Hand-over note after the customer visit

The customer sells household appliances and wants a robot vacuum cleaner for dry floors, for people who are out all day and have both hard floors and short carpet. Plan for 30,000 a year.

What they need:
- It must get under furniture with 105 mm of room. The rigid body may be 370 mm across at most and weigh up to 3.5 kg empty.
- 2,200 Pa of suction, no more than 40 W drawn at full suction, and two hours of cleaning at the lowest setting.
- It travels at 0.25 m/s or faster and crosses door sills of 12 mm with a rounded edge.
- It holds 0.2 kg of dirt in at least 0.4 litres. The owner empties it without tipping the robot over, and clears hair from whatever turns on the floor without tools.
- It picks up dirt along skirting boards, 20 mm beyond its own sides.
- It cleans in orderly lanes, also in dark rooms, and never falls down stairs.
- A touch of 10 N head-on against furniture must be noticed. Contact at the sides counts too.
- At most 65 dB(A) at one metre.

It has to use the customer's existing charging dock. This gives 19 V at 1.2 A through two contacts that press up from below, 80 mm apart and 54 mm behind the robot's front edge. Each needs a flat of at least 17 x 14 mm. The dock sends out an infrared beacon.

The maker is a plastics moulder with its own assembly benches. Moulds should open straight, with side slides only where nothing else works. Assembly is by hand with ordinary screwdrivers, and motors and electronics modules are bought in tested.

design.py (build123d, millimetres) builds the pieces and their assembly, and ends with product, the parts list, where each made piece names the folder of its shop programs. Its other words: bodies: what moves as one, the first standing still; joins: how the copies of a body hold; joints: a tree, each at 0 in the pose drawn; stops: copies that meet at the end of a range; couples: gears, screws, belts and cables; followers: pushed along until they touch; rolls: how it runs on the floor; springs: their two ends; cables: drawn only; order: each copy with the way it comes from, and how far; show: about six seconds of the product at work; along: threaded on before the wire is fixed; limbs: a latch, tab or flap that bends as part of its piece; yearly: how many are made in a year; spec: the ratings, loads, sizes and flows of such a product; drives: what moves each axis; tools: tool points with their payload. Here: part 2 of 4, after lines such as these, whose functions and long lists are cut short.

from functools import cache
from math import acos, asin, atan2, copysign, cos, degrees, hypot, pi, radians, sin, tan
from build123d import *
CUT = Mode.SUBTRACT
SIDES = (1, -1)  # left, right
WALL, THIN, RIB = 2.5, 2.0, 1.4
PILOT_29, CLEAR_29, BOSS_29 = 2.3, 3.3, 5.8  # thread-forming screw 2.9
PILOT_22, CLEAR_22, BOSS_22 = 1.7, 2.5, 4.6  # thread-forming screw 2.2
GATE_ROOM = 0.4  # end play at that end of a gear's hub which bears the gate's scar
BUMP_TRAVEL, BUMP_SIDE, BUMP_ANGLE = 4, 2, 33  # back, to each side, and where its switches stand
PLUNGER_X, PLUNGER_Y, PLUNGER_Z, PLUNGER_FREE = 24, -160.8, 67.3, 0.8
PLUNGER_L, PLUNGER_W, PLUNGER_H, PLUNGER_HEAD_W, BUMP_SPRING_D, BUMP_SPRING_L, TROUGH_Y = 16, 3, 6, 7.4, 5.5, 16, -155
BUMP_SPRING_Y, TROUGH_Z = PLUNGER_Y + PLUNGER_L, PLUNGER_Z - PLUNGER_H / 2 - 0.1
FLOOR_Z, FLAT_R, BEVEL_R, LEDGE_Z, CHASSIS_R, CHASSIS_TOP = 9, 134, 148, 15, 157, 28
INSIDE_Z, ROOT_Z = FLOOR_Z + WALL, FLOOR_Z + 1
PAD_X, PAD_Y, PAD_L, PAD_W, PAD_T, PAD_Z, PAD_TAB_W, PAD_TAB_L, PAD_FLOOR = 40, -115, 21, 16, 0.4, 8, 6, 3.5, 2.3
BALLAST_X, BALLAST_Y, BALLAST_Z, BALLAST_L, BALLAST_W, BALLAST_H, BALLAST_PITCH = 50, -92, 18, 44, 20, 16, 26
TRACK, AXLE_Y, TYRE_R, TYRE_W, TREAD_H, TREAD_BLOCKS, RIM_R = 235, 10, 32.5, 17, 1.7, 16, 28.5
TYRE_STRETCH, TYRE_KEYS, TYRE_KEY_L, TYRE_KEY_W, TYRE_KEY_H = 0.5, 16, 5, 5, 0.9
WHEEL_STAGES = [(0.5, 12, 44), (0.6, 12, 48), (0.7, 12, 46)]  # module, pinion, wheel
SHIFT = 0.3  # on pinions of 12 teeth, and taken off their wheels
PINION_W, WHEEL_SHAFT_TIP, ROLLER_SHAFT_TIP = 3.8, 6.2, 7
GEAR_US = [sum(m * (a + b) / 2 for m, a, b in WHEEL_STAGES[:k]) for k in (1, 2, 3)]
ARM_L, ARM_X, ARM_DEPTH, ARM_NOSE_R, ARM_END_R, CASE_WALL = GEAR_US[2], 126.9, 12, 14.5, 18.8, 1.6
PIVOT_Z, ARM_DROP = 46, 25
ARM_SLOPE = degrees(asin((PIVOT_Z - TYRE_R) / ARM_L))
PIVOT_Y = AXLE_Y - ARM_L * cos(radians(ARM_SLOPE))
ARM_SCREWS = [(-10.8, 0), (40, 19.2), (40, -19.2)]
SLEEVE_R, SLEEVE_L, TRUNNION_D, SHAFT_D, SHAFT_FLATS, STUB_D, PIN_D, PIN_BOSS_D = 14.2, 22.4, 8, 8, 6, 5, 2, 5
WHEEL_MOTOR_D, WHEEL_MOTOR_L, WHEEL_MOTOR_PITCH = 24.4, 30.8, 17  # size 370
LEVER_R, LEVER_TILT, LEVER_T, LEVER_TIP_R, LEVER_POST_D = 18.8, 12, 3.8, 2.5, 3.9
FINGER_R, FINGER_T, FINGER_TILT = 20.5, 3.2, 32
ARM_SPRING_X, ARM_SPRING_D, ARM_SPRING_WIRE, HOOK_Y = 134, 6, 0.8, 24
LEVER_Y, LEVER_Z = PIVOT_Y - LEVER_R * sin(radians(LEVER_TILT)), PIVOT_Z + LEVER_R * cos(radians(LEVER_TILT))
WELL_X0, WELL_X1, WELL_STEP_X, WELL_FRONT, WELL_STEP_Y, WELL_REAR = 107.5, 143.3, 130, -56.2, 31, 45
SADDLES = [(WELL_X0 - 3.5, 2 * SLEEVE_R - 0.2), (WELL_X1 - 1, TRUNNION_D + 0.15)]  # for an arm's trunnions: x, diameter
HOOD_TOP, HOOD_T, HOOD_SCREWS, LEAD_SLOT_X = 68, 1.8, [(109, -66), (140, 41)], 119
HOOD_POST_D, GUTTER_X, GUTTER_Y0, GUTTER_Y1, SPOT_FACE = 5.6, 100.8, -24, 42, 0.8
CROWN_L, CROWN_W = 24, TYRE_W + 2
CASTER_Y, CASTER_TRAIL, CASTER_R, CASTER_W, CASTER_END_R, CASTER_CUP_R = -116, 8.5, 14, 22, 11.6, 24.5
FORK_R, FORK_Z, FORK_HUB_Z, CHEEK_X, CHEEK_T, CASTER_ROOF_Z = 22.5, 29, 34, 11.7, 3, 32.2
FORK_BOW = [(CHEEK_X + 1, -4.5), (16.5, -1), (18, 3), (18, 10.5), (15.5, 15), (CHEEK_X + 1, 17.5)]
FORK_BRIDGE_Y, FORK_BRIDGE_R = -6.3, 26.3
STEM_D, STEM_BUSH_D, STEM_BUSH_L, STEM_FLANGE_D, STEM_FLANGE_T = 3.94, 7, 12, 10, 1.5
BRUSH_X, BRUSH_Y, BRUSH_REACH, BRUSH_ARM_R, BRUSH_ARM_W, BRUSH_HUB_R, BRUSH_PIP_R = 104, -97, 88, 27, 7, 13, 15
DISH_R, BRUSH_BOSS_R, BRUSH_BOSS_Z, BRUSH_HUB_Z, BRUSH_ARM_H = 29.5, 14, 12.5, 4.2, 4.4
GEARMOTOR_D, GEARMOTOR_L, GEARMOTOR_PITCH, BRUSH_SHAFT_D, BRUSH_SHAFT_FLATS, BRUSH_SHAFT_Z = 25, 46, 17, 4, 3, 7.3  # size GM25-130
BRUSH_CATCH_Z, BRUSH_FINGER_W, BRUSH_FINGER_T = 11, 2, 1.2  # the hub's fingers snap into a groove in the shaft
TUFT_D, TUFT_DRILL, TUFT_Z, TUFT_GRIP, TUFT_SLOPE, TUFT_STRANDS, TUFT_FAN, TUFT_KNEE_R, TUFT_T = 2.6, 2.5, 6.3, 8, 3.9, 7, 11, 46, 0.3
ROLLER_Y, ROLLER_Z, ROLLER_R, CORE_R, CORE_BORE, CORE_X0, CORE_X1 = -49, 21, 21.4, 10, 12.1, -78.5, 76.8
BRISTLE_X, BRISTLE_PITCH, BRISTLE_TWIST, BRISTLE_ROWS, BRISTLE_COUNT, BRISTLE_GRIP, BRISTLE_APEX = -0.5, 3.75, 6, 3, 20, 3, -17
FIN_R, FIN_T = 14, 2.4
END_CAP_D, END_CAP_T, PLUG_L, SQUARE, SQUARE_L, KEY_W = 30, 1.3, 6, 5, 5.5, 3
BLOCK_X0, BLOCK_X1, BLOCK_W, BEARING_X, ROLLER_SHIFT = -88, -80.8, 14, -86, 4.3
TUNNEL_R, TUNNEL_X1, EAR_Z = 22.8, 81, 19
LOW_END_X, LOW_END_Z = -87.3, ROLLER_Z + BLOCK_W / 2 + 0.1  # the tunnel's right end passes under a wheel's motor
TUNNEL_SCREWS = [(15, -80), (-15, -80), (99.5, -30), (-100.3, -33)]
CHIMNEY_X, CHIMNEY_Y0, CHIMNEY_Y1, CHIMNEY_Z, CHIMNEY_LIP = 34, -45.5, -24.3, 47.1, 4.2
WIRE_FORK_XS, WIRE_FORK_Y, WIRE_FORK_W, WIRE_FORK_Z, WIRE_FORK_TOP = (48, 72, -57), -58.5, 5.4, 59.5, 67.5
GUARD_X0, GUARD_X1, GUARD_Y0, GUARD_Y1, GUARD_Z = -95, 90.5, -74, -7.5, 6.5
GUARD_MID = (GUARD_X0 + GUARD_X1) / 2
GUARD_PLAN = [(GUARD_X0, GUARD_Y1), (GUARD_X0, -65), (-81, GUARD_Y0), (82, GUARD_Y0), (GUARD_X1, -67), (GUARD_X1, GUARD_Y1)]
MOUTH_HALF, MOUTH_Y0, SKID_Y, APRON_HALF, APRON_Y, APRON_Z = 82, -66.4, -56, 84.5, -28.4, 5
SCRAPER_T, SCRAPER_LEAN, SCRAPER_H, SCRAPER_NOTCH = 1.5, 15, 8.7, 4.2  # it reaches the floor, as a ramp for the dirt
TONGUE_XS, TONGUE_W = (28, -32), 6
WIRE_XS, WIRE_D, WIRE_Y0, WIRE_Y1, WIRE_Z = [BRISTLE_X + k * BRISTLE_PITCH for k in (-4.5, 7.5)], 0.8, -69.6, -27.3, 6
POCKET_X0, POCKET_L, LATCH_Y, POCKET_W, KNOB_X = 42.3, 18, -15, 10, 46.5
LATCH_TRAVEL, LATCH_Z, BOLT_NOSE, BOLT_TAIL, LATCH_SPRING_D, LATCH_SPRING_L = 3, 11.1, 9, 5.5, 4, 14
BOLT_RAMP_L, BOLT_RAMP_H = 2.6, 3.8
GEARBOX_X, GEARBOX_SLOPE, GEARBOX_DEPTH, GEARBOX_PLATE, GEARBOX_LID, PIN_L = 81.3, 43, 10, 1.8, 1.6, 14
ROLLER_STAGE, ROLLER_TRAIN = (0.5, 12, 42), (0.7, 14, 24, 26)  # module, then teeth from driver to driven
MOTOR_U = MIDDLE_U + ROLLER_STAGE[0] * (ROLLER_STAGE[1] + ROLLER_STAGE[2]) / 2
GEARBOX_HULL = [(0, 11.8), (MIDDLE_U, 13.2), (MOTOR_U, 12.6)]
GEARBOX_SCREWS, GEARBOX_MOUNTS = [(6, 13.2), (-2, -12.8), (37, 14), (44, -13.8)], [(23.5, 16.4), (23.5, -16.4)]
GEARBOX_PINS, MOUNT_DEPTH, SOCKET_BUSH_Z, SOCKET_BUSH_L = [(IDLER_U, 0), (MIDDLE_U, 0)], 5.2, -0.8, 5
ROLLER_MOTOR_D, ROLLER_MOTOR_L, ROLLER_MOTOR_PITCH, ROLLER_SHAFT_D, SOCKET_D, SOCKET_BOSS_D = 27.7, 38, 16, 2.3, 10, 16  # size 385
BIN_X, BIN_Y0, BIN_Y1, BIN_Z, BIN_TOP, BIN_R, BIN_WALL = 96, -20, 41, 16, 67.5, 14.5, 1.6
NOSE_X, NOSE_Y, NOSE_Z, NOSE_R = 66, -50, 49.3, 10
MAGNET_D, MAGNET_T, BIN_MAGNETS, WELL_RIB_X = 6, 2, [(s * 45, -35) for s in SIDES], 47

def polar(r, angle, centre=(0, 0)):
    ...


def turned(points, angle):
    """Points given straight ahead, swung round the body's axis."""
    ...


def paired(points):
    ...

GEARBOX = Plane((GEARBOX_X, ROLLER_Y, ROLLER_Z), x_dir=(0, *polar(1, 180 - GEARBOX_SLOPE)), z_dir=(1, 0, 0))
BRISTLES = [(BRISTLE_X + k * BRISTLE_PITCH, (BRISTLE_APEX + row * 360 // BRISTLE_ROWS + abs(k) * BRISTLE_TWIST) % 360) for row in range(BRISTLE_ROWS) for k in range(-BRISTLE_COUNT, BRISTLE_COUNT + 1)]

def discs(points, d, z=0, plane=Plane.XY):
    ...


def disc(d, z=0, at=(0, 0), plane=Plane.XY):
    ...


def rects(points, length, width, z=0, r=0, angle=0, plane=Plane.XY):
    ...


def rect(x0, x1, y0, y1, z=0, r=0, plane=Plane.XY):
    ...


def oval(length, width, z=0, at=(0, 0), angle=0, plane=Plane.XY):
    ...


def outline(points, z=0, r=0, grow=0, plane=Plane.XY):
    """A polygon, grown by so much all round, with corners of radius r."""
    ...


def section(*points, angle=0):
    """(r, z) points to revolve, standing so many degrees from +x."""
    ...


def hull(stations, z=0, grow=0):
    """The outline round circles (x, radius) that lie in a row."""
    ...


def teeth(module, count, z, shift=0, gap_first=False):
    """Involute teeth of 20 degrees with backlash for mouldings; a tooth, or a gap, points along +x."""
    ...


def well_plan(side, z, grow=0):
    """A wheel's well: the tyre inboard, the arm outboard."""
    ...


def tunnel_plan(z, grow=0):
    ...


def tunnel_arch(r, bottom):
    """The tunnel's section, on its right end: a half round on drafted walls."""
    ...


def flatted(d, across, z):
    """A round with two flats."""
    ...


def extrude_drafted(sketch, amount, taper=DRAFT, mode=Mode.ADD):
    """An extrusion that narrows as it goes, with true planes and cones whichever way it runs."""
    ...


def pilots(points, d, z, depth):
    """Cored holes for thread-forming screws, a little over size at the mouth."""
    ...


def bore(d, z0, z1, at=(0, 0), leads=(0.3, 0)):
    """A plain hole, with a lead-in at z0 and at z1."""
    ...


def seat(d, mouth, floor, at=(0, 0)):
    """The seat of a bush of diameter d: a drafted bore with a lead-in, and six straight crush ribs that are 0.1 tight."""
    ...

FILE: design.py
def pad_section(tab):
    """Half of a charging pad's section, with its tab upright or bent over the floor."""
    x, top, r = PAD_L / 2, PAD_FLOOR + PAD_T, 0.4
    with BuildSketch(Plane.XZ) as sketch:
        if tab:
            Polygon((0, -PAD_T), (x, -PAD_T), (x, top), (x - PAD_TAB_L, top), (x - PAD_TAB_L, PAD_FLOOR), (x - PAD_T, PAD_FLOOR), (x - PAD_T, 0), (0, 0), align=None)
        else:
            top += PAD_TAB_L - PAD_T - (2 - pi / 2) * (r + PAD_T / 2)
            Polygon((0, -PAD_T), (x, -PAD_T), (x, top), (x - PAD_T, top), (x - PAD_T, 0), (0, 0), align=None)
        for at, radius in (((x, -PAD_T), r + PAD_T), ((x - PAD_T, 0), r), ((x, top), r + PAD_T), ((x - PAD_T, PAD_FLOOR), r))[: 4 if tab else 2]:
            fillet(sketch.vertices().sort_by_distance((*at, 0))[0], radius)
    return sketch.sketch


def make_charging_pad(tabs_bent=True):
    with BuildPart() as pad:
        extrude(pad_section(tabs_bent), amount=PAD_TAB_W / 2, both=True)
        mirror(about=Plane.YZ)
        extrude(rects([(0, 0)], PAD_L - 1.6, PAD_W, r=0.8), amount=-PAD_T)
    return pad.part


def make_ballast():
    """Keeps the caster loaded against the battery, blower and scanner behind the axle"""
    with BuildPart() as ballast:
        extrude(rects([(0, 0)], BALLAST_L, BALLAST_W), amount=BALLAST_H)
        extrude(discs(paired([(BALLAST_PITCH / 2, 0)]), 3.5), amount=BALLAST_H, mode=CUT)
    return ballast.part


# ---------------------------------------------------------------- wheel modules

ARM_HULL = [(0, ARM_NOSE_R), (ARM_L, ARM_END_R)]
ARM_PINS = [(u, 0) for u in GEAR_US[:2]]
WHEEL_Z = TRACK / 2 - ARM_X  # the tyre's middle plane, on the arm's own z
HUB_Z, SOCKET_Z = 0.6, -4.9  # on the wheel's own z
BUSH_D, BUSH_L, BUSH_BOSS_Z = 11, 8, -8


@cache
def make_arm_case(side=1):
    """The inner half of the swing arm, which is the wheel's gearbox."""
    lever, finger = 90 + LEVER_TILT + ARM_SLOPE, FINGER_TILT - 90 + ARM_SLOPE
    out = (ARM_L, 0)
    with BuildPart() as case:
        extrude_drafted(hull(ARM_HULL), amount=ARM_DEPTH)
        # lever that meets the upper stop, with a post for the spring
        extrude_drafted(outline(turned([(12.4, -6.5), (LEVER_R, -2.4), (LEVER_R, 2.4), (12.4, 3.6)], lever)), amount=LEVER_T)
        extrude_drafted(disc(2 * LEVER_TIP_R, 0, polar(LEVER_R, lever)), amount=LEVER_T)
        extrude_drafted(disc(LEVER_POST_D + 0.1, LEVER_T, polar(LEVER_R, lever)), amount=6.8)
        extrude_drafted(hull(ARM_HULL, ARM_DEPTH, -CASE_WALL), amount=THIN - ARM_DEPTH, mode=CUT)
        extrude_drafted(discs(ARM_SCREWS, BOSS_22 + 0.4), amount=ARM_DEPTH)
        pilots(ARM_SCREWS, PILOT_22, ARM_DEPTH, THIN - ARM_DEPTH)
        # the sleeve round the motor is the inner trunnion; its finger works the drop switch
        extrude_drafted(disc(2 * SLEEVE_R), amount=-SLEEVE_L)
        extrude(discs(ARM_PINS, PIN_BOSS_D), amount=-1)
        extrude_drafted(oval(FINGER_R - 11, FINGER_T, 0, polar((FINGER_R + 11) / 2, finger), finger), amount=WELL_X0 + 0.5 - ARM_X)
        extrude_drafted(disc(WHEEL_MOTOR_D + 0.8, -SLEEVE_L), amount=SLEEVE_L, mode=CUT)
        extrude(disc(6.6), amount=THIN, mode=CUT)
        extrude(discs([(0, s * WHEEL_MOTOR_PITCH / 2) for s in SIDES], 3.2), amount=THIN, mode=CUT)
        # seats of the output bush and of the gear pins
        extrude_drafted(disc(14.6, 0, out), amount=BUSH_BOSS_Z)
        seat(BUSH_D, THIN, THIN - BUSH_L, out)
        extrude(disc(SHAFT_D + 0.8, BUSH_BOSS_Z, out), amount=THIN, mode=CUT)
        for pin in ARM_PINS:
            bore(PIN_D - 0.02, 0, THIN, pin, (0, 0.3))
        if side < 0:
            mirror(about=Plane.XZ, mode=Mode.REPLACE)
    return case.part


def make_left_arm_case():
    return make_arm_case(1)


def make_right_arm_case():
    return make_arm_case(-1)


@cache
def make_arm_cover():
    top, out = ARM_DEPTH + THIN, (ARM_L, 0)
    with BuildPart() as cover:
        extrude(hull(ARM_HULL, ARM_DEPTH, -CASE_WALL - 0.15), amount=-0.8)
        extrude(hull(ARM_HULL, ARM_DEPTH, -CASE_WALL - 1.25), amount=-0.8, mode=CUT)
        extrude(discs(ARM_SCREWS, BOSS_22 + 1, ARM_DEPTH), amount=-0.8, mode=CUT)
        extrude_drafted(hull(ARM_HULL, ARM_DEPTH, -0.15), amount=THIN, taper=8)
        extrude(discs(ARM_SCREWS, BOSS_22 + 0.4, ARM_DEPTH), amount=THIN)
        extrude(discs(ARM_SCREWS, CLEAR_22, ARM_DEPTH), amount=THIN, mode=CUT)
        extrude(discs(ARM_SCREWS, BOSS_22 + 0.8, top), amount=-SPOT_FACE, mode=CUT)
        extrude_drafted(disc(TRUNNION_D + 2.6, top), amount=WELL_X1 - 0.4 - ARM_X - top)
        extrude_drafted(disc(TRUNNION_D, top), amount=WELL_X1 + THIN - ARM_X - top)
        extrude_drafted(disc(4.6, ARM_DEPTH), amount=4.6, mode=CUT)
        extrude_drafted(disc(10.4, ARM_DEPTH, out), amount=-2)
        extrude(disc(10.4, top, out), amount=1)
        extrude_drafted(disc(7.98, top - 4, out), amount=4, mode=CUT)
        extrude(disc(STUB_D + 0.6, top, out), amount=1, mode=CUT)
        extrude(discs(ARM_PINS, PIN_BOSS_D, top), amount=1.1)
        for pin in ARM_PINS:
            bore(PIN_D + 0.1, ARM_DEPTH, top + 0.1, pin)
    return cover.part


def make_pinion(stage, z, shaft, tip):
    """It is pressed on until its cap meets the shaft's tip."""
    module, count, _ = stage
    with BuildPart() as pinion:
        extrude(teeth(module, count, z, SHIFT), amount=PINION_W)
        extrude(disc(shaft + 2.2, z + PINION_W), amount=tip + 1 - z - PINION_W)
        bore(shaft - 0.02, z, tip)
    return pinion.part


def make_wheel_pinion():
    return make_pinion(WHEEL_STAGES[0], 2.3, PIN_D, WHEEL_SHAFT_TIP)


def make_first_gear():
    (m1, _, wheel), (m2, pinion, _) = WHEEL_STAGES[:2]
    with BuildPart() as gear:
        extrude(teeth(m1, wheel, 2.7, -SHIFT, True), amount=3)
        extrude(teeth(m2, pinion, 5.7, SHIFT), amount=5.4)
        extrude(disc(4.6, THIN + 0.15), amount=ARM_DEPTH - GATE_ROOM - THIN - 0.15)
        extrude(disc(PIN_D + 0.1), amount=ARM_DEPTH, mode=CUT)
    return gear.part


def make_second_gear():
    (m2, _, wheel), (m3, pinion, _) = WHEEL_STAGES[1:]
    with BuildPart() as gear:
        extrude(teeth(m2, wheel, 7.3, -SHIFT, True), amount=3.4)
        extrude(disc(23, 10.7), amount=-1.4, mode=CUT)
        extrude(teeth(m3, pinion, 2.4, SHIFT), amount=4.9)
        extrude(disc(5, THIN + 0.15), amount=ARM_DEPTH - GATE_ROOM - THIN - 0.15)
        extrude(disc(PIN_D + 0.1), amount=ARM_DEPTH, mode=CUT)
    return gear.part


def make_output_gear():
    module, _, wheel = WHEEL_STAGES[2]
    with BuildPart() as gear:
        extrude(teeth(module, wheel, 2.6, -SHIFT, True), amount=4.2)
        extrude(disc(25, 6.8), amount=-1.8, mode=CUT)
        extrude(disc(10, THIN + 0.15), amount=1)
        extrude_drafted(disc(7.4, 4), amount=5.85)
        extrude(disc(STUB_D - 0.08, 9), amount=ARM_DEPTH + THIN - 9.3)
        extrude(disc(SHAFT_D - 0.08, 3), amount=WHEEL_Z + HUB_Z + 0.1 - 3)
        extrude(flatted(SHAFT_D - 0.08, SHAFT_FLATS, WHEEL_Z + SOCKET_Z), amount=HUB_Z - SOCKET_Z + 0.1)
        pilots([(0, 0)], PILOT_29, WHEEL_Z + SOCKET_Z, 16.5)
        extrude_drafted(disc(2.6, ARM_DEPTH + THIN - 0.3), amount=-10, mode=CUT)
    return gear.part


def tyre_keys(r):
    """Keys round the rim's middle, which stand on radius r."""
    with BuildSketch() as sketch:
        with PolarLocations(r, TYRE_KEYS, start_angle=90 / TYRE_KEYS):
            Rectangle(2 * TYRE_KEY_H, TYRE_KEY_L)
    return sketch.sketch


def make_wheel():
    half = TYRE_W / 2
    with BuildPart() as wheel:
        for s in SIDES:
            extrude_drafted(disc(2 * RIM_R), amount=s * half)
            extrude_drafted(tyre_keys(RIM_R), amount=s * TYRE_KEY_W / 2)
        extrude_drafted(disc(2 * (RIM_R - THIN), half), amount=THIN - TYRE_W, mode=CUT)
        extrude_drafted(disc(12.4, THIN - half), amount=HUB_Z + half - THIN)
        for a in (0, 60, 120):
            extrude_drafted(rects([(0, 0)], 2 * RIM_R - 2.4, RIB, THIN - half, angle=a), amount=6)
        extrude_drafted(flatted(SHAFT_D + 0.15, SHAFT_FLATS + 0.2, HUB_Z), amount=SOCKET_Z - HUB_Z, mode=CUT)
        extrude(disc(6.4, -half), amount=2.2, mode=CUT)
        extrude(disc(CLEAR_29, -half), amount=TYRE_W, mode=CUT)
    return wheel.part


def make_tyre():
    """Two staggered rows of blocks; it is stretched onto the wheel, whose keys lie in its pockets."""
    half, base = TYRE_W / 2, TYRE_R - TREAD_H
    with BuildPart() as tyre:
        for row, s in enumerate(SIDES):
            with BuildSketch() as tread:
                Circle(base)
                with PolarLocations(base - 0.3, TREAD_BLOCKS, start_angle=row * 180 / TREAD_BLOCKS):
                    Trapezoid(7.2, TREAD_H + 0.6, 76, rotation=-90, align=(Align.CENTER, Align.MIN))
                Circle(TYRE_R, mode=Mode.INTERSECT)
            extrude(tread.sketch, amount=s * half, mode=Mode.ADD)
        for s in SIDES:
            extrude_drafted(disc(2 * (RIM_R - TYRE_STRETCH), s * half), amount=-s * half, mode=CUT)
        extrude(tyre_keys(RIM_R - TYRE_STRETCH), amount=TYRE_KEY_W / 2, both=True, mode=CUT)
    return tyre.part


@cache
def make_hood(side=1):
    """Closes a wheel's well and caps the arm's two trunnions"""
    roof, stop_y = HOOD_TOP - HOOD_T, LEVER_Y - LEVER_TIP_R
    with BuildPart() as hood:
        extrude_drafted(well_plan(1, PIVOT_Z, THIN + 0.2), amount=HOOD_TOP - PIVOT_Z)
        for x, y in HOOD_SCREWS:
            extrude(oval(16, 9, PIVOT_Z, (x, y - copysign(3.5, y)), 90), amount=WALL)
        # a round socket and a long one find the chassis's posts
        (x0, y0), (x1, y1) = HOOD_SCREWS
        mouth = HOOD_POST_D + 0.55
        extrude(discs(HOOD_SCREWS, 8.8, PIVOT_Z), amount=-1.5)
        for socket in (disc(mouth, PIVOT_Z - 1.5, (x0, y0)), oval(mouth + 0.6, mouth, PIVOT_Z - 1.5, (x1, y1), degrees(atan2(y1 - y0, x1 - x0)))):
            extrude_drafted(socket, amount=1.5, taper=9, mode=CUT)
        # a gutter keeps the leads clear of the bin's well as it comes down
        extrude(rect(GUTTER_X, WELL_X0 - 1, GUTTER_Y0, GUTTER_Y1, PIVOT_Z), amount=1.6)
        extrude_drafted(rect(GUTTER_X, GUTTER_X + 1.5, GUTTER_Y0, GUTTER_Y1, PIVOT_Z + 1.6), amount=HOOD_TOP - PIVOT_Z - 2)
        extrude_drafted(well_plan(1, PIVOT_Z, 0.1), amount=roof - PIVOT_Z, mode=CUT)
        extrude(discs(HOOD_SCREWS, CLEAR_29, PIVOT_Z), amount=WALL, mode=CUT)
        for x, d in SADDLES:
            extrude(disc(d, x, (PIVOT_Y, PIVOT_Z), Plane.YZ), amount=4.5, mode=CUT)
        # slot for the spring, the bar that it hooks on, and the arm's upper stop
        extrude(rect(ARM_X - 0.6, ARM_SPRING_X + 4.5, stop_y, stop_y + 16, roof), amount=HOOD_T, mode=CUT)
        extrude(rect(ARM_SPRING_X - 3.5, ARM_SPRING_X + 4.5, stop_y, HOOK_Y + 5.6, roof), amount=HOOD_T, mode=CUT)
        extrude_drafted(rect(ARM_SPRING_X - 6, ARM_SPRING_X + 7, HOOK_Y - 0.02, HOOK_Y + 2.4, roof), amount=-3.3)
        extrude_drafted(rect(ARM_X - 0.4, ARM_X + LEVER_T + 0.2, WELL_FRONT - 0.5, stop_y + 0.02, roof), amount=-3.2)
        # room for the tyre's crown, which the deck covers
        extrude(rects([(TRACK / 2, AXLE_Y)], CROWN_W, CROWN_L, roof, 2), amount=HOOD_T, mode=CUT)
        extrude_drafted(rects([(LEAD_SLOT_X, WELL_FRONT - 1.15)], 4, 2.1, PIVOT_Z), amount=-13)
        if side < 0:
            mirror(about=Plane.YZ, mode=Mode.REPLACE)
    return hood.part


def make_left_wheel_hood():
    return make_hood(1)


def make_right_wheel_hood():
    return make_hood(-1)


# ---------------------------------------------------------------- caster


def fork_window(side, grow=0):
    """Over a bow, for the steel that forms it"""
    x, far = CHEEK_X + CHEEK_T - 0.5, FORK_R + 2
    return outline([(side * u, y) for u, y in ((x, -4), (19, -4), (19, 4), (far, 4), (far, far), (CHEEK_X - 1, far), (CHEEK_X - 1, 14.5), (x, 14.5))], FORK_Z + THIN, grow=grow)


def make_caster_fork():
    bridge = (0, FORK_BRIDGE_Y + FORK_BRIDGE_R)
    with BuildPart() as fork:
        # a bridge ahead of the roller
        extrude_drafted(disc(2 * FORK_BRIDGE_R + 3.4, FORK_Z, bridge), amount=ROOT_Z - FORK_Z)
        extrude_drafted(disc(2 * FORK_BRIDGE_R, ROOT_Z, bridge), amount=FORK_Z - ROOT_Z, mode=CUT)
        extrude(rect(-CHEEK_X - 1, CHEEK_X + 1, -FORK_R, 0, ROOT_Z), amount=FORK_Z - ROOT_Z, mode=Mode.INTERSECT)
        with BuildPart():
            extrude_drafted(disc(2 * FORK_R, FORK_Z + THIN), amount=ROOT_Z + 1 - FORK_Z - THIN)
            extrude_drafted(disc(2 * (FORK_R - THIN), ROOT_Z + 1), amount=FORK_Z - ROOT_Z - 1, mode=CUT)
            extrude_drafted(rect(-FORK_R - 2, FORK_R + 2, 2, FORK_R + 2, ROOT_Z), amount=FORK_Z - ROOT_Z, mode=CUT)
        extrude_drafted(rects(paired([(CHEEK_X + CHEEK_T / 2, -0.8)]), CHEEK_T, 31.6, FORK_Z), amount=ROOT_Z - FORK_Z)
        # a bow at the foot of each cheek, with a notch under the axle
        for s in SIDES:
            extrude(outline([(s * x, y) for x, y in FORK_BOW], ROOT_Z), amount=THIN)
            extrude_drafted(fork_window(s), amount=ROOT_Z - FORK_Z, mode=CUT)
        extrude(rects(paired([(CHEEK_X + 1, CASTER_TRAIL)]), 3.6, 4.8, ROOT_Z), amount=1, mode=CUT)
        extrude_drafted(disc(8, FORK_Z + THIN), amount=FORK_HUB_Z - FORK_Z - THIN)
        extrude(disc(STEM_D - 0.08, FORK_Z), amount=10, mode=CUT)
        extrude(disc(2.98, 0, (CASTER_TRAIL, CASTER_R), Plane.YZ), amount=CHEEK_X + CHEEK_T + 1, both=True, mode=CUT)
    return fork.part


def make_caster_roller():
    half = CASTER_W / 2
    with BuildPart() as roller:
        with BuildSketch(Plane.XZ):
            with BuildLine():
                ThreePointArc((CASTER_END_R, -half), (CASTER_R, 0), (CASTER_END_R, half))
                side = [(10.5, half), (10.3, 0.8), (3.4, 0.8), (3.2, half + 0.3), (1.7, half + 0.3)]
                Polyline((CASTER_END_R, half), *side, (1.58, 0), *[(r, -z) for r, z in side[::-1]], (CASTER_END_R, -half))
            make_face()
        revolve(axis=Axis.Z)
    return roller.part


STEM_GROOVE_Z = FORK_HUB_Z + STEM_BUSH_L + 0.4
STEM_TOP = STEM_GROOVE_Z + 2.2


def make_caster_stem():
    r, groove = STEM_D / 2, 1.6  # groove for a DIN 6799 clip 3.2
    with BuildPart() as stem:
        revolve(section((0, FORK_Z - 1.2), (3.5, FORK_Z - 1.2), (3.5, FORK_Z), (r, FORK_Z), (r, STEM_GROOVE_Z), (groove, STEM_GROOVE_Z), (groove, STEM_GROOVE_Z + 0.65), (r, STEM_GROOVE_Z + 0.65), (r, STEM_TOP - 0.4), (r - 0.4, STEM_TOP), (0, STEM_TOP)), Axis.Z)
    return stem.part


# ---------------------------------------------------------------- side brushes


def tuft_plane(angle):
    """Its x runs out along a side brush's tuft, from the tip of the arm."""
    return Rot(0, 0, angle) * Pos(BRUSH_ARM_R, 0, TUFT_Z) * Rot(0, TUFT_SLOPE, 0)


def make_drilled_hole(d, depth):
    """From its foot on z = 0 upward, with the drill's point below."""
    with BuildPart() as hole:
        revolve(section((0, -0.3 * d), (d / 2, 0), (d / 2, depth), (0, depth)), Axis.Z)
    return hole.part


def make_brush_hub(drilled=True):
    """Its arms are bevelled, to ride over the edge of a rug."""
    top, low, waist, hole = BRUSH_BOSS_Z - 0.5, BRUSH_HUB_Z, BRUSH_HUB_Z + BRUSH_ARM_H, make_drilled_hole(TUFT_DRILL, TUFT_GRIP + 1)
    with BuildPart() as hub:
        revolve(section((0, low), (6, low), (7, low + 1), (BRUSH_HUB_R - 1.5, low + 2.4), (BRUSH_HUB_R, waist), (BRUSH_HUB_R, top - 0.4), (0, top - 0.4)), Axis.Z)
        for a in (0, 120, 240):
            arm = [(8, -6.5), (17, -BRUSH_ARM_W / 2 - 0.3), (BRUSH_ARM_R, -BRUSH_ARM_W / 2), (BRUSH_ARM_R, BRUSH_ARM_W / 2), (17, BRUSH_ARM_W / 2 + 0.3), (8, 6.5)]
            extrude_drafted(outline(turned(arm, a), waist), amount=0.1 - BRUSH_ARM_H, taper=18)
            extrude(rects([polar(BRUSH_PIP_R - 1.5, a + 60)], 3, 1, waist, angle=a + 60), amount=2.4)
        revolve(section((4.2, top), (4.3, low + 3), (9.6, low + 4), (BRUSH_HUB_R - 1.6, low + 5.6), (BRUSH_HUB_R - 1.5, top)), Axis.Z, mode=CUT)
        extrude(disc(8.2, top - 0.4), amount=0.4)
        extrude(flatted(BRUSH_SHAFT_D + 0.1, BRUSH_SHAFT_FLATS + 0.05, BRUSH_SHAFT_Z), amount=5, mode=CUT)
        extrude(disc(6.4, low), amount=BRUSH_SHAFT_Z - 1.5 - low, mode=CUT)
        extrude_drafted(disc(9.4, low), amount=0.8, taper=62, mode=CUT)
        # two fingers with a bump for the shaft's groove; a window under each bump lets the mould open straight
        for s in SIDES:
            extrude_drafted(rect(-1.8, 1.8, s * 1.3, s * 4.4, top), amount=BRUSH_SHAFT_Z - top, mode=CUT)
            extrude_drafted(rect(-BRUSH_FINGER_W / 2, BRUSH_FINGER_W / 2, s * 2.05, s * (2.05 + BRUSH_FINGER_T), BRUSH_SHAFT_Z - 0.3), amount=top - BRUSH_SHAFT_Z + 0.3)
            bump = [(1.8, -0.15), (1.8, 0.15), (2.15, 0.75), (2.15, -0.75)]
            extrude(outline([(s * y, BRUSH_CATCH_Z + z) for y, z in bump], plane=Plane.YZ), amount=0.6, both=True)
            extrude(rect(-0.7, 0.7, s * 1, s * 2.05, low), amount=BRUSH_SHAFT_Z - low + 0.1, mode=CUT)
        if drilled:
            with Locations(*[tuft_plane(a) * Pos(-TUFT_GRIP, 0, 0) * Rot(0, 90, 0) for a in (0, 120, 240)]):
                add(hole, mode=CUT)
    return hub.part


def make_side_tuft():
    """Its bristles fan out, bend down to the floor and lie on it."""
    reach, r = BRUSH_REACH - BRUSH_ARM_R, TUFT_D / 2
    side = [(BRUSH_ARM_R, TUFT_Z - 0.9), (TUFT_KNEE_R, 0.02), (BRUSH_REACH, 0.02), (BRUSH_REACH, TUFT_T), (TUFT_KNEE_R + 1, TUFT_T), (BRUSH_ARM_R + 2, TUFT_Z + 0.6), (BRUSH_ARM_R, TUFT_Z + 0.9)]
    with BuildPart() as tuft:
        for k in range(TUFT_STRANDS):
            a = TUFT_FAN * (k / (TUFT_STRANDS - 1) - 0.5)
            extrude(rects([polar(reach / 2 + 10.5, a, (BRUSH_ARM_R - 10, 0))], reach - 1, 1.1, angle=a), amount=TUFT_Z + r)
        extrude(outline(side, plane=Plane.XZ), amount=reach / 4, both=True, mode=Mode.INTERSECT)
        extrude(disc(TUFT_D, -TUFT_GRIP, plane=Plane(tuft_plane(0) * Rot(0, 90, 0))), amount=TUFT_GRIP + 2)
    return tuft.part


# ---------------------------------------------------------------- roller, tunnel and guard


def bristle_place(x, angle):
    """On the roller's own axes: z points out along the tuft, from its foot."""
    return Pos(x, 0, 0) * Rot(180 + angle, 0, 0) * Pos(0, 0, CORE_R - BRISTLE_GRIP)


@cache
def make_roller_core(drilled=True):
    length, hole = CORE_X1 - CORE_X0, make_drilled_hole(TUFT_DRILL, BRISTLE_GRIP + 2)
    with BuildPart() as core:
        # four arched fins, open where the rows of tufts cross them
        with BuildSketch():
            with BuildLine():
                arch = ThreePointArc((CORE_X0 + 2, CORE_R + 0.4), (BRISTLE_X, FIN_R), (CORE_X1 - 2, CORE_R + 0.4))
                Polyline(arch @ 1, (CORE_X1 - 2, 0), (CORE_X0 + 2, 0), arch @ 0)
            make_face()
        barrel = revolve(axis=Axis.X, mode=Mode.PRIVATE)
        for a in range(0, 360, 90):
            extrude(outline(turned([(-FIN_T / 2, 2), (FIN_T / 2, 2), (FIN_T / 2 - 0.3, FIN_R + 1), (0.3 - FIN_T / 2, FIN_R + 1)], a), CORE_X0, plane=Plane.YZ), amount=length)
        add(barrel, mode=Mode.INTERSECT)
        for a in range(0, 360, 90):
            crossing = [(x, 0) for x, angle in BRISTLES if abs((angle - a + 180) % 360 - 180) < 14]
            extrude_drafted(rects(crossing, BRISTLE_PITCH + 1, 2 * FIN_T, FIN_R + 1, plane=Plane(Rot(180 + a, 0, 0))), amount=-FIN_R / 2, taper=3, mode=CUT)
        extrude(disc(2 * CORE_R, CORE_X0, plane=Plane.YZ), amount=length)
        for x, s in ((CORE_X0, 1), (CORE_X1, -1)):
            extrude_drafted(disc(CORE_BORE, x, plane=Plane.YZ), amount=s * (length / 2 - 1), mode=CUT)
            extrude(rects([(0, 0)], 2 * CORE_R + 2, KEY_W + 0.2, x, angle=BRISTLE_APEX, plane=Plane.YZ), amount=s * 1.6, mode=CUT)
        if drilled:
            with Locations(*[bristle_place(*b) for b in BRISTLES]):
                add(hole, mode=CUT)
    return core.part


def make_bristle_tuft():
    with BuildPart() as tuft:
        extrude(disc(TUFT_D), amount=ROLLER_R - CORE_R + BRISTLE_GRIP)
    return tuft.part

def make_roller_cap(driven):
    """Keeps threads off the bearings. Its z points out of the roller."""
    with BuildPart() as cap:
        extrude(disc(END_CAP_D), amount=END_CAP_T)
        extrude_drafted(disc(CORE_BORE - 0.1), amount=-PLUG_L)
        extrude(rects([(0, 0)], 2 * CORE_R - 1, KEY_W, angle=BRISTLE_APEX * (1 if driven else -1)), amount=-1.5)
        extrude_drafted(disc(CORE_BORE - 3.2, -PLUG_L), amount=PLUG_L, mode=CUT)
        if driven:
            extrude_drafted(rects([(0, 0)], SQUARE, SQUARE, END_CAP_T, 0.6), amount=SQUARE_L)
            extrude(disc(2), amount=SQUARE_L, mode=CUT)
        else:
            extrude_drafted(disc(6), amount=-4)
            extrude_drafted(disc(5, END_CAP_T), amount=CORE_X0 - END_CAP_T - BEARING_X - 4)
            extrude(disc(2.98, CORE_X0 - BEARING_X), amount=-10, mode=CUT)
    return cap.part


def make_drive_cap():
    return make_roller_cap(True)


def make_idle_cap():
    return make_roller_cap(False)


def make_bearing_block():
    """Holds the roller's 623 bearing and comes out with it"""
    depth, foot = BLOCK_X1 - BLOCK_X0, FLOOR_Z - ROLLER_Z
    with BuildPart() as block:
        extrude_drafted(rect(-BLOCK_W / 2, BLOCK_W / 2, foot, BLOCK_W / 2, r=3), amount=depth)
        extrude(disc(9.92, BEARING_X - BLOCK_X0), amount=depth, mode=CUT)
        extrude(disc(7, 1.1), amount=depth, mode=CUT)
        extrude_drafted(rect(-5, 5, foot + 1.8, -6.8, depth, 0.8), amount=THIN - depth, mode=CUT)
    return block.part


def on_gearbox(u, v):
    """(y, z) of a point of the gearbox."""
    return tuple(GEARBOX.from_local_coords((u, v, 0)))[1:]


def tunnel_ear(x, y):
    root = (x, ROLLER_Y - TUNNEL_R + 1) if y < ROLLER_Y else (TUNNEL_X1 - 3 if x > 0 else GUARD_X0 + 3, y)
    return oval(hypot(x - root[0], y - root[1]) + 7, 7, EAR_Z, ((x + root[0]) / 2, (y + root[1]) / 2), 90 * (y < ROLLER_Y))


def latch_notch(side, z, grow=0):
    return rect(GUARD_MID + side * (POCKET_X0 - 2.4 - grow), GUARD_MID + side * (KNOB_X + BOLT_TAIL + LATCH_SPRING_L + 2.6), LATCH_Y - 7.5, 0, z)


def mount_bosses():
    """For the gearbox's two screws: one stands on the tunnel's roof, the other against its front wall."""
    (ya, za), (yb, zb) = sorted((on_gearbox(*m) for m in GEARBOX_MOUNTS), reverse=True)
    sides = [(ya - 2.5, za - 6), (ya + 2.5, za - 6), (ya + 2.3, za + 2.3), (ya - 2.3, za + 2.3)], [(yb - 2.5, EAR_Z), (yb + 6, EAR_Z), (yb + 6, zb + 2.3), (yb - 2.3, zb + 2.3)]
    return [outline(side, GEARBOX_X, plane=Plane.YZ) for side in sides]


@cache
def make_tunnel():
    """The roller's housing, with the chimney to the bin and the ledges that the guard's latches catch"""
    length, top, inner = GUARD_X1 - GUARD_X0 + 10, ROLLER_Z + TUNNEL_R + THIN, TUNNEL_X1 - 1.8
    end, roof = LOW_END_X, LOW_END_Z
    upper, lower = sorted((on_gearbox(*m) for m in GEARBOX_MOUNTS), reverse=True)
    with BuildPart() as room:
        extrude(tunnel_arch(TUNNEL_R, FLOOR_Z - 1), amount=length)
        extrude_drafted(tunnel_plan(FLOOR_Z - 1, -1.7), amount=50, mode=Mode.INTERSECT)
        extrude_drafted(rect(GUARD_X0 - 5, end + THIN + 0.2, GUARD_Y0 - 5, 0, top), amount=roof - top, mode=CUT)
        extrude_drafted(rect(THIN - CHIMNEY_X, CHIMNEY_X - THIN, CHIMNEY_Y0 + THIN, CHIMNEY_Y1 - 2.5, ROLLER_Z, 2), amount=CHIMNEY_Z - THIN - ROLLER_Z)
    with BuildPart() as magnet_posts:  # their magnets hold the bin down on its gasket
        extrude_drafted(discs(BIN_MAGNETS, MAGNET_D + 3, ROLLER_Z + 10), amount=NOSE_Z - 0.1 - ROLLER_Z - 10)
        extrude_drafted(discs(BIN_MAGNETS, MAGNET_D - 1.2, NOSE_Z), amount=ROLLER_Z - NOSE_Z, mode=CUT)
        extrude(discs(BIN_MAGNETS, MAGNET_D + 0.1, NOSE_Z - 0.1), amount=-MAGNET_T, mode=CUT)
    with BuildPart() as tunnel:
        extrude(tunnel_arch(TUNNEL_R + THIN, FLOOR_Z), amount=length)
        extrude_drafted(tunnel_plan(FLOOR_Z), amount=50, mode=Mode.INTERSECT)
        extrude_drafted(rect(GUARD_X0 - 5, end + 0.2, GUARD_Y0 - 5, 0, top + 1), amount=roof + THIN - top - 1, mode=CUT)
        extrude_drafted(rect(-CHIMNEY_X, CHIMNEY_X, CHIMNEY_Y0, CHIMNEY_Y1, FLOOR_Z, 4), amount=CHIMNEY_Z - FLOOR_Z)
        extrude(rect(GUARD_X0 + 0.3, GUARD_X1 - 0.3, ROLLER_Y + TUNNEL_R + 1, GUARD_Y1, FLOOR_Z, 1), amount=THIN)
        # ears for the chassis's posts
        for screw in TUNNEL_SCREWS:
            extrude(tunnel_ear(*screw), amount=WALL)
        extrude(discs(TUNNEL_SCREWS, CLEAR_29 + 0.1, EAR_Z), amount=WALL, mode=CUT)
        add(magnet_posts.part)
        # the flat that the gearbox is screwed to
        pad = [(ROLLER_Y + 14, FLOOR_Z), (ROLLER_Y + 13.5, top - 6), (upper[0] + 4, upper[1] + 3.5), (upper[0] - 3.5, upper[1] + 3.5), (lower[0] - 3.3, lower[1] + 3), (lower[0] - 3.5, EAR_Z), (GUARD_Y0 + 1, EAR_Z), (GUARD_Y0 + 0.8, FLOOR_Z)]
        extrude(outline(pad, inner - 0.3, plane=Plane.YZ), amount=GEARBOX_X - inner + 0.3)
        for boss in mount_bosses():
            extrude(boss, amount=-MOUNT_DEPTH - 1)
        # forks that hold the leads
        forks = [(x, WIRE_FORK_Y) for x in WIRE_FORK_XS]
        extrude_drafted(rects(forks, 1.9, WIRE_FORK_W + 3.4, ROLLER_Z + 17), amount=WIRE_FORK_TOP - ROLLER_Z - 17)
        extrude_drafted(rects(forks, 4, WIRE_FORK_W, WIRE_FORK_TOP), amount=WIRE_FORK_Z - WIRE_FORK_TOP, mode=CUT)
        add(room.part, mode=CUT)
        extrude(discs([upper, lower], PILOT_22, GEARBOX_X, Plane.YZ), amount=-MOUNT_DEPTH, mode=CUT)
        extrude(disc(SOCKET_BOSS_D + 0.2, inner - 1, (ROLLER_Y, ROLLER_Z), Plane.YZ), amount=4, mode=CUT)
        extrude(rect(CHIMNEY_LIP - CHIMNEY_X, CHIMNEY_X - CHIMNEY_LIP, CHIMNEY_Y0 + CHIMNEY_LIP, CHIMNEY_Y1 - CHIMNEY_LIP, CHIMNEY_Z - THIN, 1), amount=THIN, mode=CUT)
        # ribs that take the bearing block
        ribs = [((GUARD_X0 + 1 + end + THIN) / 2, ROLLER_Y + s * (BLOCK_W / 2 + 1)) for s in SIDES]
        extrude_drafted(rects(ribs, end + THIN - GUARD_X0 - 1.2, 1.8, roof), amount=FLOOR_Z - roof)
        # notches for the guard's tongues and latches
        extrude_drafted(rects([(x, GUARD_Y0 + 1.5) for x in TONGUE_XS], TONGUE_W + 1, 5, FLOOR_Z), amount=6, mode=CUT)
        for s in SIDES:
            extrude(latch_notch(s, FLOOR_Z), amount=THIN, mode=CUT)
            extrude_drafted(latch_notch(s, FLOOR_Z, 0.5), amount=1, taper=32, mode=CUT)
    return tunnel.part


@cache
def make_guard():
    spring_end, tongue_z = KNOB_X + BOLT_TAIL + LATCH_SPRING_L, INSIDE_Z + 0.1
    with BuildPart() as guard:
        extrude_drafted(outline(GUARD_PLAN, FLOOR_Z, 1.5), amount=GUARD_Z - FLOOR_Z, taper=12)
        # the apron, which runs out in a skid at each end of the mouth
        apron = [(SKID_Y, GUARD_Z + 0.5), (SKID_Y, GUARD_Z), (APRON_Y - 3, APRON_Z), (APRON_Y + 4, APRON_Z), (GUARD_Y1 - 0.8, GUARD_Z - 0.3), (GUARD_Y1 - 0.8, GUARD_Z + 0.5)]
        extrude(outline(apron, GUARD_MID - APRON_HALF, plane=Plane.YZ), amount=2 * APRON_HALF)
        foot = APRON_Y - (FLOOR_Z - APRON_Z + 1) * tan(radians(SCRAPER_LEAN))
        mouth = [(MOUTH_Y0, APRON_Z - 1), (foot, APRON_Z - 1), (APRON_Y, FLOOR_Z), (MOUTH_Y0 - 2, FLOOR_Z), (MOUTH_Y0, FLOOR_Z - 2)]
        extrude(outline(mouth, GUARD_MID - MOUTH_HALF, plane=Plane.YZ), amount=2 * MOUTH_HALF, mode=CUT)
        extrude(discs([(x, y) for x in WIRE_XS for y in (WIRE_Y0, WIRE_Y1)], WIRE_D + 0.1, GUARD_Z), amount=WALL, mode=CUT)
        extrude(rects([(x, WIRE_Y1 - 1.2) for x in WIRE_XS], WIRE_D + 0.4, 3.8, APRON_Z), amount=GUARD_Z + 0.5 - APRON_Z, mode=CUT)
        # tongues that hook over the floor
        extrude(rects([(x, GUARD_Y0 + 2.2) for x in TONGUE_XS], TONGUE_W, 2.8, GUARD_Z, 1), amount=-0.6)
        extrude_drafted(rects([(x, GUARD_Y0 + 1) for x in TONGUE_XS], TONGUE_W, 2, FLOOR_Z), amount=tongue_z + 1.6 - FLOOR_Z)
        extrude(rects([(x, GUARD_Y0 - 1) for x in TONGUE_XS], TONGUE_W - 0.2, 3, tongue_z), amount=1.6)
        # latch pockets, with a seat for each spring
        for s in SIDES:
            x = lambda d: GUARD_MID + s * d
            extrude(rect(x(POCKET_X0 - 2), x(POCKET_X0 + POCKET_L + 2), LATCH_Y - 7, LATCH_Y + 7, FLOOR_Z, 1), amount=LATCH_Z - FLOOR_Z)
            extrude_drafted(rect(x(POCKET_X0 + POCKET_L), x(spring_end + 1.8), LATCH_Y - 3.8, LATCH_Y + 3.8, FLOOR_Z), amount=BIN_Z - 0.6 - FLOOR_Z)
            extrude_drafted(rect(x(POCKET_X0 + POCKET_L - 1), x(spring_end + 0.02), LATCH_Y - 2.3, LATCH_Y + 2.3, BIN_Z - 0.6), amount=LATCH_Z - BIN_Z + 0.6, mode=CUT)
            extrude_drafted(rect(x(POCKET_X0), x(POCKET_X0 + POCKET_L), LATCH_Y - POCKET_W / 2, GUARD_Y1 + 1, APRON_Z, 0.6), amount=FLOOR_Z - APRON_Z, mode=CUT)
            extrude(rect(x(KNOB_X - 2.5), x(KNOB_X + 2.5 + LATCH_TRAVEL), LATCH_Y - 2.4, LATCH_Y + 2.4, FLOOR_Z), amount=3, mode=CUT)
        # keeps the roller's bearing block in
        extrude_drafted(rect(BLOCK_X0 - 2.4, BLOCK_X0 - 0.3, ROLLER_Y - 4, ROLLER_Y + 4, FLOOR_Z), amount=5, taper=3)
    return guard.part


def make_latch_knob():
    with BuildPart() as knob:
        extrude(rects([(0, 0)], 6.4, 8, FLOOR_Z - 0.15, 1), amount=-2.9)
        extrude_drafted(rects([(-1.9, 0)], 2, 7, FLOOR_Z - 3.05, 0.6), amount=-1.2, taper=5)
        extrude(rects([(0, 0)], 5, 4.5, FLOOR_Z - 0.15), amount=LATCH_Z - FLOOR_Z + 0.25)
        extrude(disc(PILOT_22, LATCH_Z + 0.1), amount=-4.7, mode=CUT)
    return knob.part


def make_latch_bolt():
    """Its nose lies on the tunnel's ledge, and a ramp of 55 degrees lets it click in"""
    low = LATCH_Z + 0.1
    with BuildPart() as bolt:
        extrude(rect(-BOLT_NOSE, BOLT_TAIL, -4, 4, low, 1), amount=THIN)
        extrude_drafted(rect(-BOLT_NOSE, BOLT_RAMP_L + 1.2 - BOLT_NOSE, -4, 4, low + THIN), amount=BOLT_RAMP_H + 0.4 - THIN)
        crest = low + 0.4 + BOLT_RAMP_H
        extrude(outline([(-BOLT_NOSE, low + 0.4), (BOLT_RAMP_L - BOLT_NOSE, crest), (-BOLT_NOSE, crest)], plane=Plane.XZ), amount=4, both=True, mode=CUT)
        extrude(rect(BOLT_TAIL - 1.8, BOLT_TAIL, -2.6, 2.6, low + THIN), amount=THIN)
        extrude(rect(BOLT_TAIL, BOLT_TAIL + 2.5, -1.1, 1.1, low + 1.2), amount=1.6)
        extrude(disc(CLEAR_22, low), amount=THIN, mode=CUT)
    return bolt.part


def make_scraper():
    with BuildPart() as scraper:
        extrude(rect(-APRON_HALF, APRON_HALF, -SCRAPER_H, 0), amount=SCRAPER_T)
        # notches for the guard's wires and skids
        extrude(rects([(x - GUARD_MID, 0) for x in WIRE_XS], 3, 2 * SCRAPER_NOTCH), amount=SCRAPER_T, mode=CUT)
        extrude(rects(paired([(APRON_HALF, 0)]), 2 * (APRON_HALF - MOUTH_HALF + 0.2), 2 * SCRAPER_NOTCH), amount=SCRAPER_T, mode=CUT)
    return scraper.part


WIRE_BEND_R, WIRE_SET_R, WIRE_TAIL, WIRE_RISE = 1, 0.6, 1.6, FLOOR_Z + WIRE_D / 2 + 0.05 - WIRE_Z
WIRE_LEG = WIRE_RISE + WIRE_TAIL - (2 - pi / 2) * WIRE_SET_R


def make_guard_wire(clinched=True):
    """A staple whose legs pass through the guard and are bent over."""
    with BuildPart() as wire:
        with BuildLine(Plane.YZ) as path:
            if clinched:
                ends = [(WIRE_Y0 - WIRE_TAIL, WIRE_RISE), (WIRE_Y0, WIRE_RISE)], [(WIRE_Y1, WIRE_RISE), (WIRE_Y1 - WIRE_TAIL, WIRE_RISE)]
                FilletPolyline(*ends[0], (WIRE_Y0, 0), (WIRE_Y1, 0), *ends[1], radius=(WIRE_SET_R, WIRE_BEND_R, WIRE_BEND_R, WIRE_SET_R))
            else:
                FilletPolyline((WIRE_Y0, WIRE_LEG), (WIRE_Y0, 0), (WIRE_Y1, 0), (WIRE_Y1, WIRE_LEG), radius=WIRE_BEND_R)
        line = path.wire()
        sweep(disc(WIRE_D, plane=Plane(line @ 0, z_dir=line % 0)), line)
    return wire.part


# ---------------------------------------------------------------- roller gearbox
# Its pins, bush and teeth, like those of the wheels' gearboxes, are greased for life with PTFE grease.


@cache
def make_gearbox_case():
    with BuildPart() as case:
        extrude_drafted(hull(GEARBOX_HULL), amount=GEARBOX_DEPTH)
        extrude_drafted(discs(GEARBOX_SCREWS, BOSS_22 + 0.4), amount=GEARBOX_DEPTH)
        for u, v in GEARBOX_MOUNTS:
            extrude(oval(10, 6, 0, (u, v - copysign(2, v)), 90), amount=THIN)
        extrude(discs(GEARBOX_MOUNTS, CLEAR_22), amount=THIN, mode=CUT)
        extrude_drafted(hull(GEARBOX_HULL, GEARBOX_DEPTH, -1.45), amount=GEARBOX_PLATE - GEARBOX_DEPTH, mode=CUT)
        pilots(GEARBOX_SCREWS, PILOT_22, GEARBOX_DEPTH, -GEARBOX_DEPTH)
        extrude(disc(SOCKET_BOSS_D), amount=-GEARBOX_PLATE)
        extrude(disc(SOCKET_BOSS_D, GEARBOX_PLATE), amount=2.4)
        seat(13, SOCKET_BUSH_Z + SOCKET_BUSH_L, SOCKET_BUSH_Z)
        extrude(disc(SOCKET_D + 0.8, SOCKET_BUSH_Z), amount=-THIN, mode=CUT)
        for pin in GEARBOX_PINS:
            bore(PIN_D - 0.02, 0, GEARBOX_PLATE, pin, (0, 0.3))
        extrude(disc(10.2, 0, (MOTOR_U, 0)), amount=THIN, mode=CUT)
        extrude(discs([(MOTOR_U, s * ROLLER_MOTOR_PITCH / 2) for s in SIDES], 2.7), amount=THIN, mode=CUT)
    return case.part


def make_gearbox_cover():
    with BuildPart() as cover:
        extrude(hull(GEARBOX_HULL, GEARBOX_DEPTH, -0.1), amount=GEARBOX_LID)
        extrude(discs(GEARBOX_SCREWS, BOSS_22 + 0.4, GEARBOX_DEPTH), amount=GEARBOX_LID)
        extrude(discs(GEARBOX_SCREWS, CLEAR_22, GEARBOX_DEPTH), amount=GEARBOX_LID, mode=CUT)
        extrude_drafted(discs(GEARBOX_PINS, PIN_BOSS_D, GEARBOX_DEPTH), amount=PIN_L + 1.2 - GEARBOX_DEPTH)
        for pin in GEARBOX_PINS:
            bore(PIN_D + 0.1, GEARBOX_DEPTH, PIN_L + 0.2, pin, (0.4, 0))
        bore(6.7, GEARBOX_DEPTH, GEARBOX_DEPTH + GEARBOX_LID)
    return cover.part


def make_roller_pinion():
    return make_pinion(ROLLER_STAGE, 2, ROLLER_SHAFT_D, ROLLER_SHAFT_TIP)


def make_middle_gear():
    low, high = GEARBOX_PLATE + GATE_ROOM, GEARBOX_DEPTH - 0.15
    with BuildPart() as gear:
        extrude(teeth(ROLLER_STAGE[0], ROLLER_STAGE[2], 2.4, -SHIFT, True), amount=2.8)
        extrude(teeth(*ROLLER_TRAIN[:2], 5.2), amount=4.4)
        extrude(disc(4.4, low), amount=high - low)
        extrude(disc(PIN_D + 0.1), amount=GEARBOX_DEPTH, mode=CUT)
    return gear.part


def make_idler_gear():
    """Its hub runs from the case to the cover, past the middle gear's wheel."""
    low, high = GEARBOX_PLATE + 0.15, GEARBOX_DEPTH - GATE_ROOM
    with BuildPart() as gear:
        extrude(teeth(ROLLER_TRAIN[0], ROLLER_TRAIN[2], 5.8, 0, True), amount=3.6)
        extrude(disc(12, 9.4), amount=-1.6, mode=CUT)
        extrude_drafted(disc(4.4, 5.8), amount=low - 5.8)
        extrude(disc(5, 5.8), amount=high - 5.8)
        extrude(disc(PIN_D + 0.1), amount=GEARBOX_DEPTH, mode=CUT)
    return gear.part


def make_socket_gear():
    mouth, floor = 0.1 - GEARBOX_PLATE, CORE_X1 + END_CAP_T + SQUARE_L + 0.2 - GEARBOX_X  # the floor is the roller's end stop
    with BuildPart() as gear:
        extrude(teeth(ROLLER_TRAIN[0], ROLLER_TRAIN[3], 5.8), amount=3.6)
        extrude(disc(SOCKET_D - 0.08, mouth), amount=GEARBOX_DEPTH - 0.15 - mouth)
        extrude(disc(12, 4.35), amount=2)
        extrude(disc(6.5, 9), amount=GEARBOX_DEPTH + GEARBOX_LID - 9)
        extrude_drafted(rects([(0, 0)], SQUARE + 0.3, SQUARE + 0.3, mouth, 0.6, GEARBOX_SLOPE), amount=floor - mouth, mode=CUT)
        extrude_drafted(disc(3.6, 0), amount=10.4, mode=CUT)
    return gear.part


# ---------------------------------------------------------------- deck and top


def trough_plan(side, z, grow=0):
    """Guides a bumper plunger, stops its head both ways and seats its spring."""
    front, rear = BUMP_SPRING_Y - THIN - PLUNGER_FREE, BUMP_SPRING_Y + BUMP_TRAVEL + 0.3
    steps = [(PLUNGER_W, TROUGH_Y - 1, front), (PLUNGER_HEAD_W, front, rear), (BUMP_SPRING_D, rear, BUMP_SPRING_Y + BUMP_SPRING_L)]
    half = [(width / 2 + 0.25, y) for width, *ends in steps for y in ends]
    return outline([(side * PLUNGER_X + s * x, y) for s in SIDES for x, y in half[::s]], z, grow=grow)
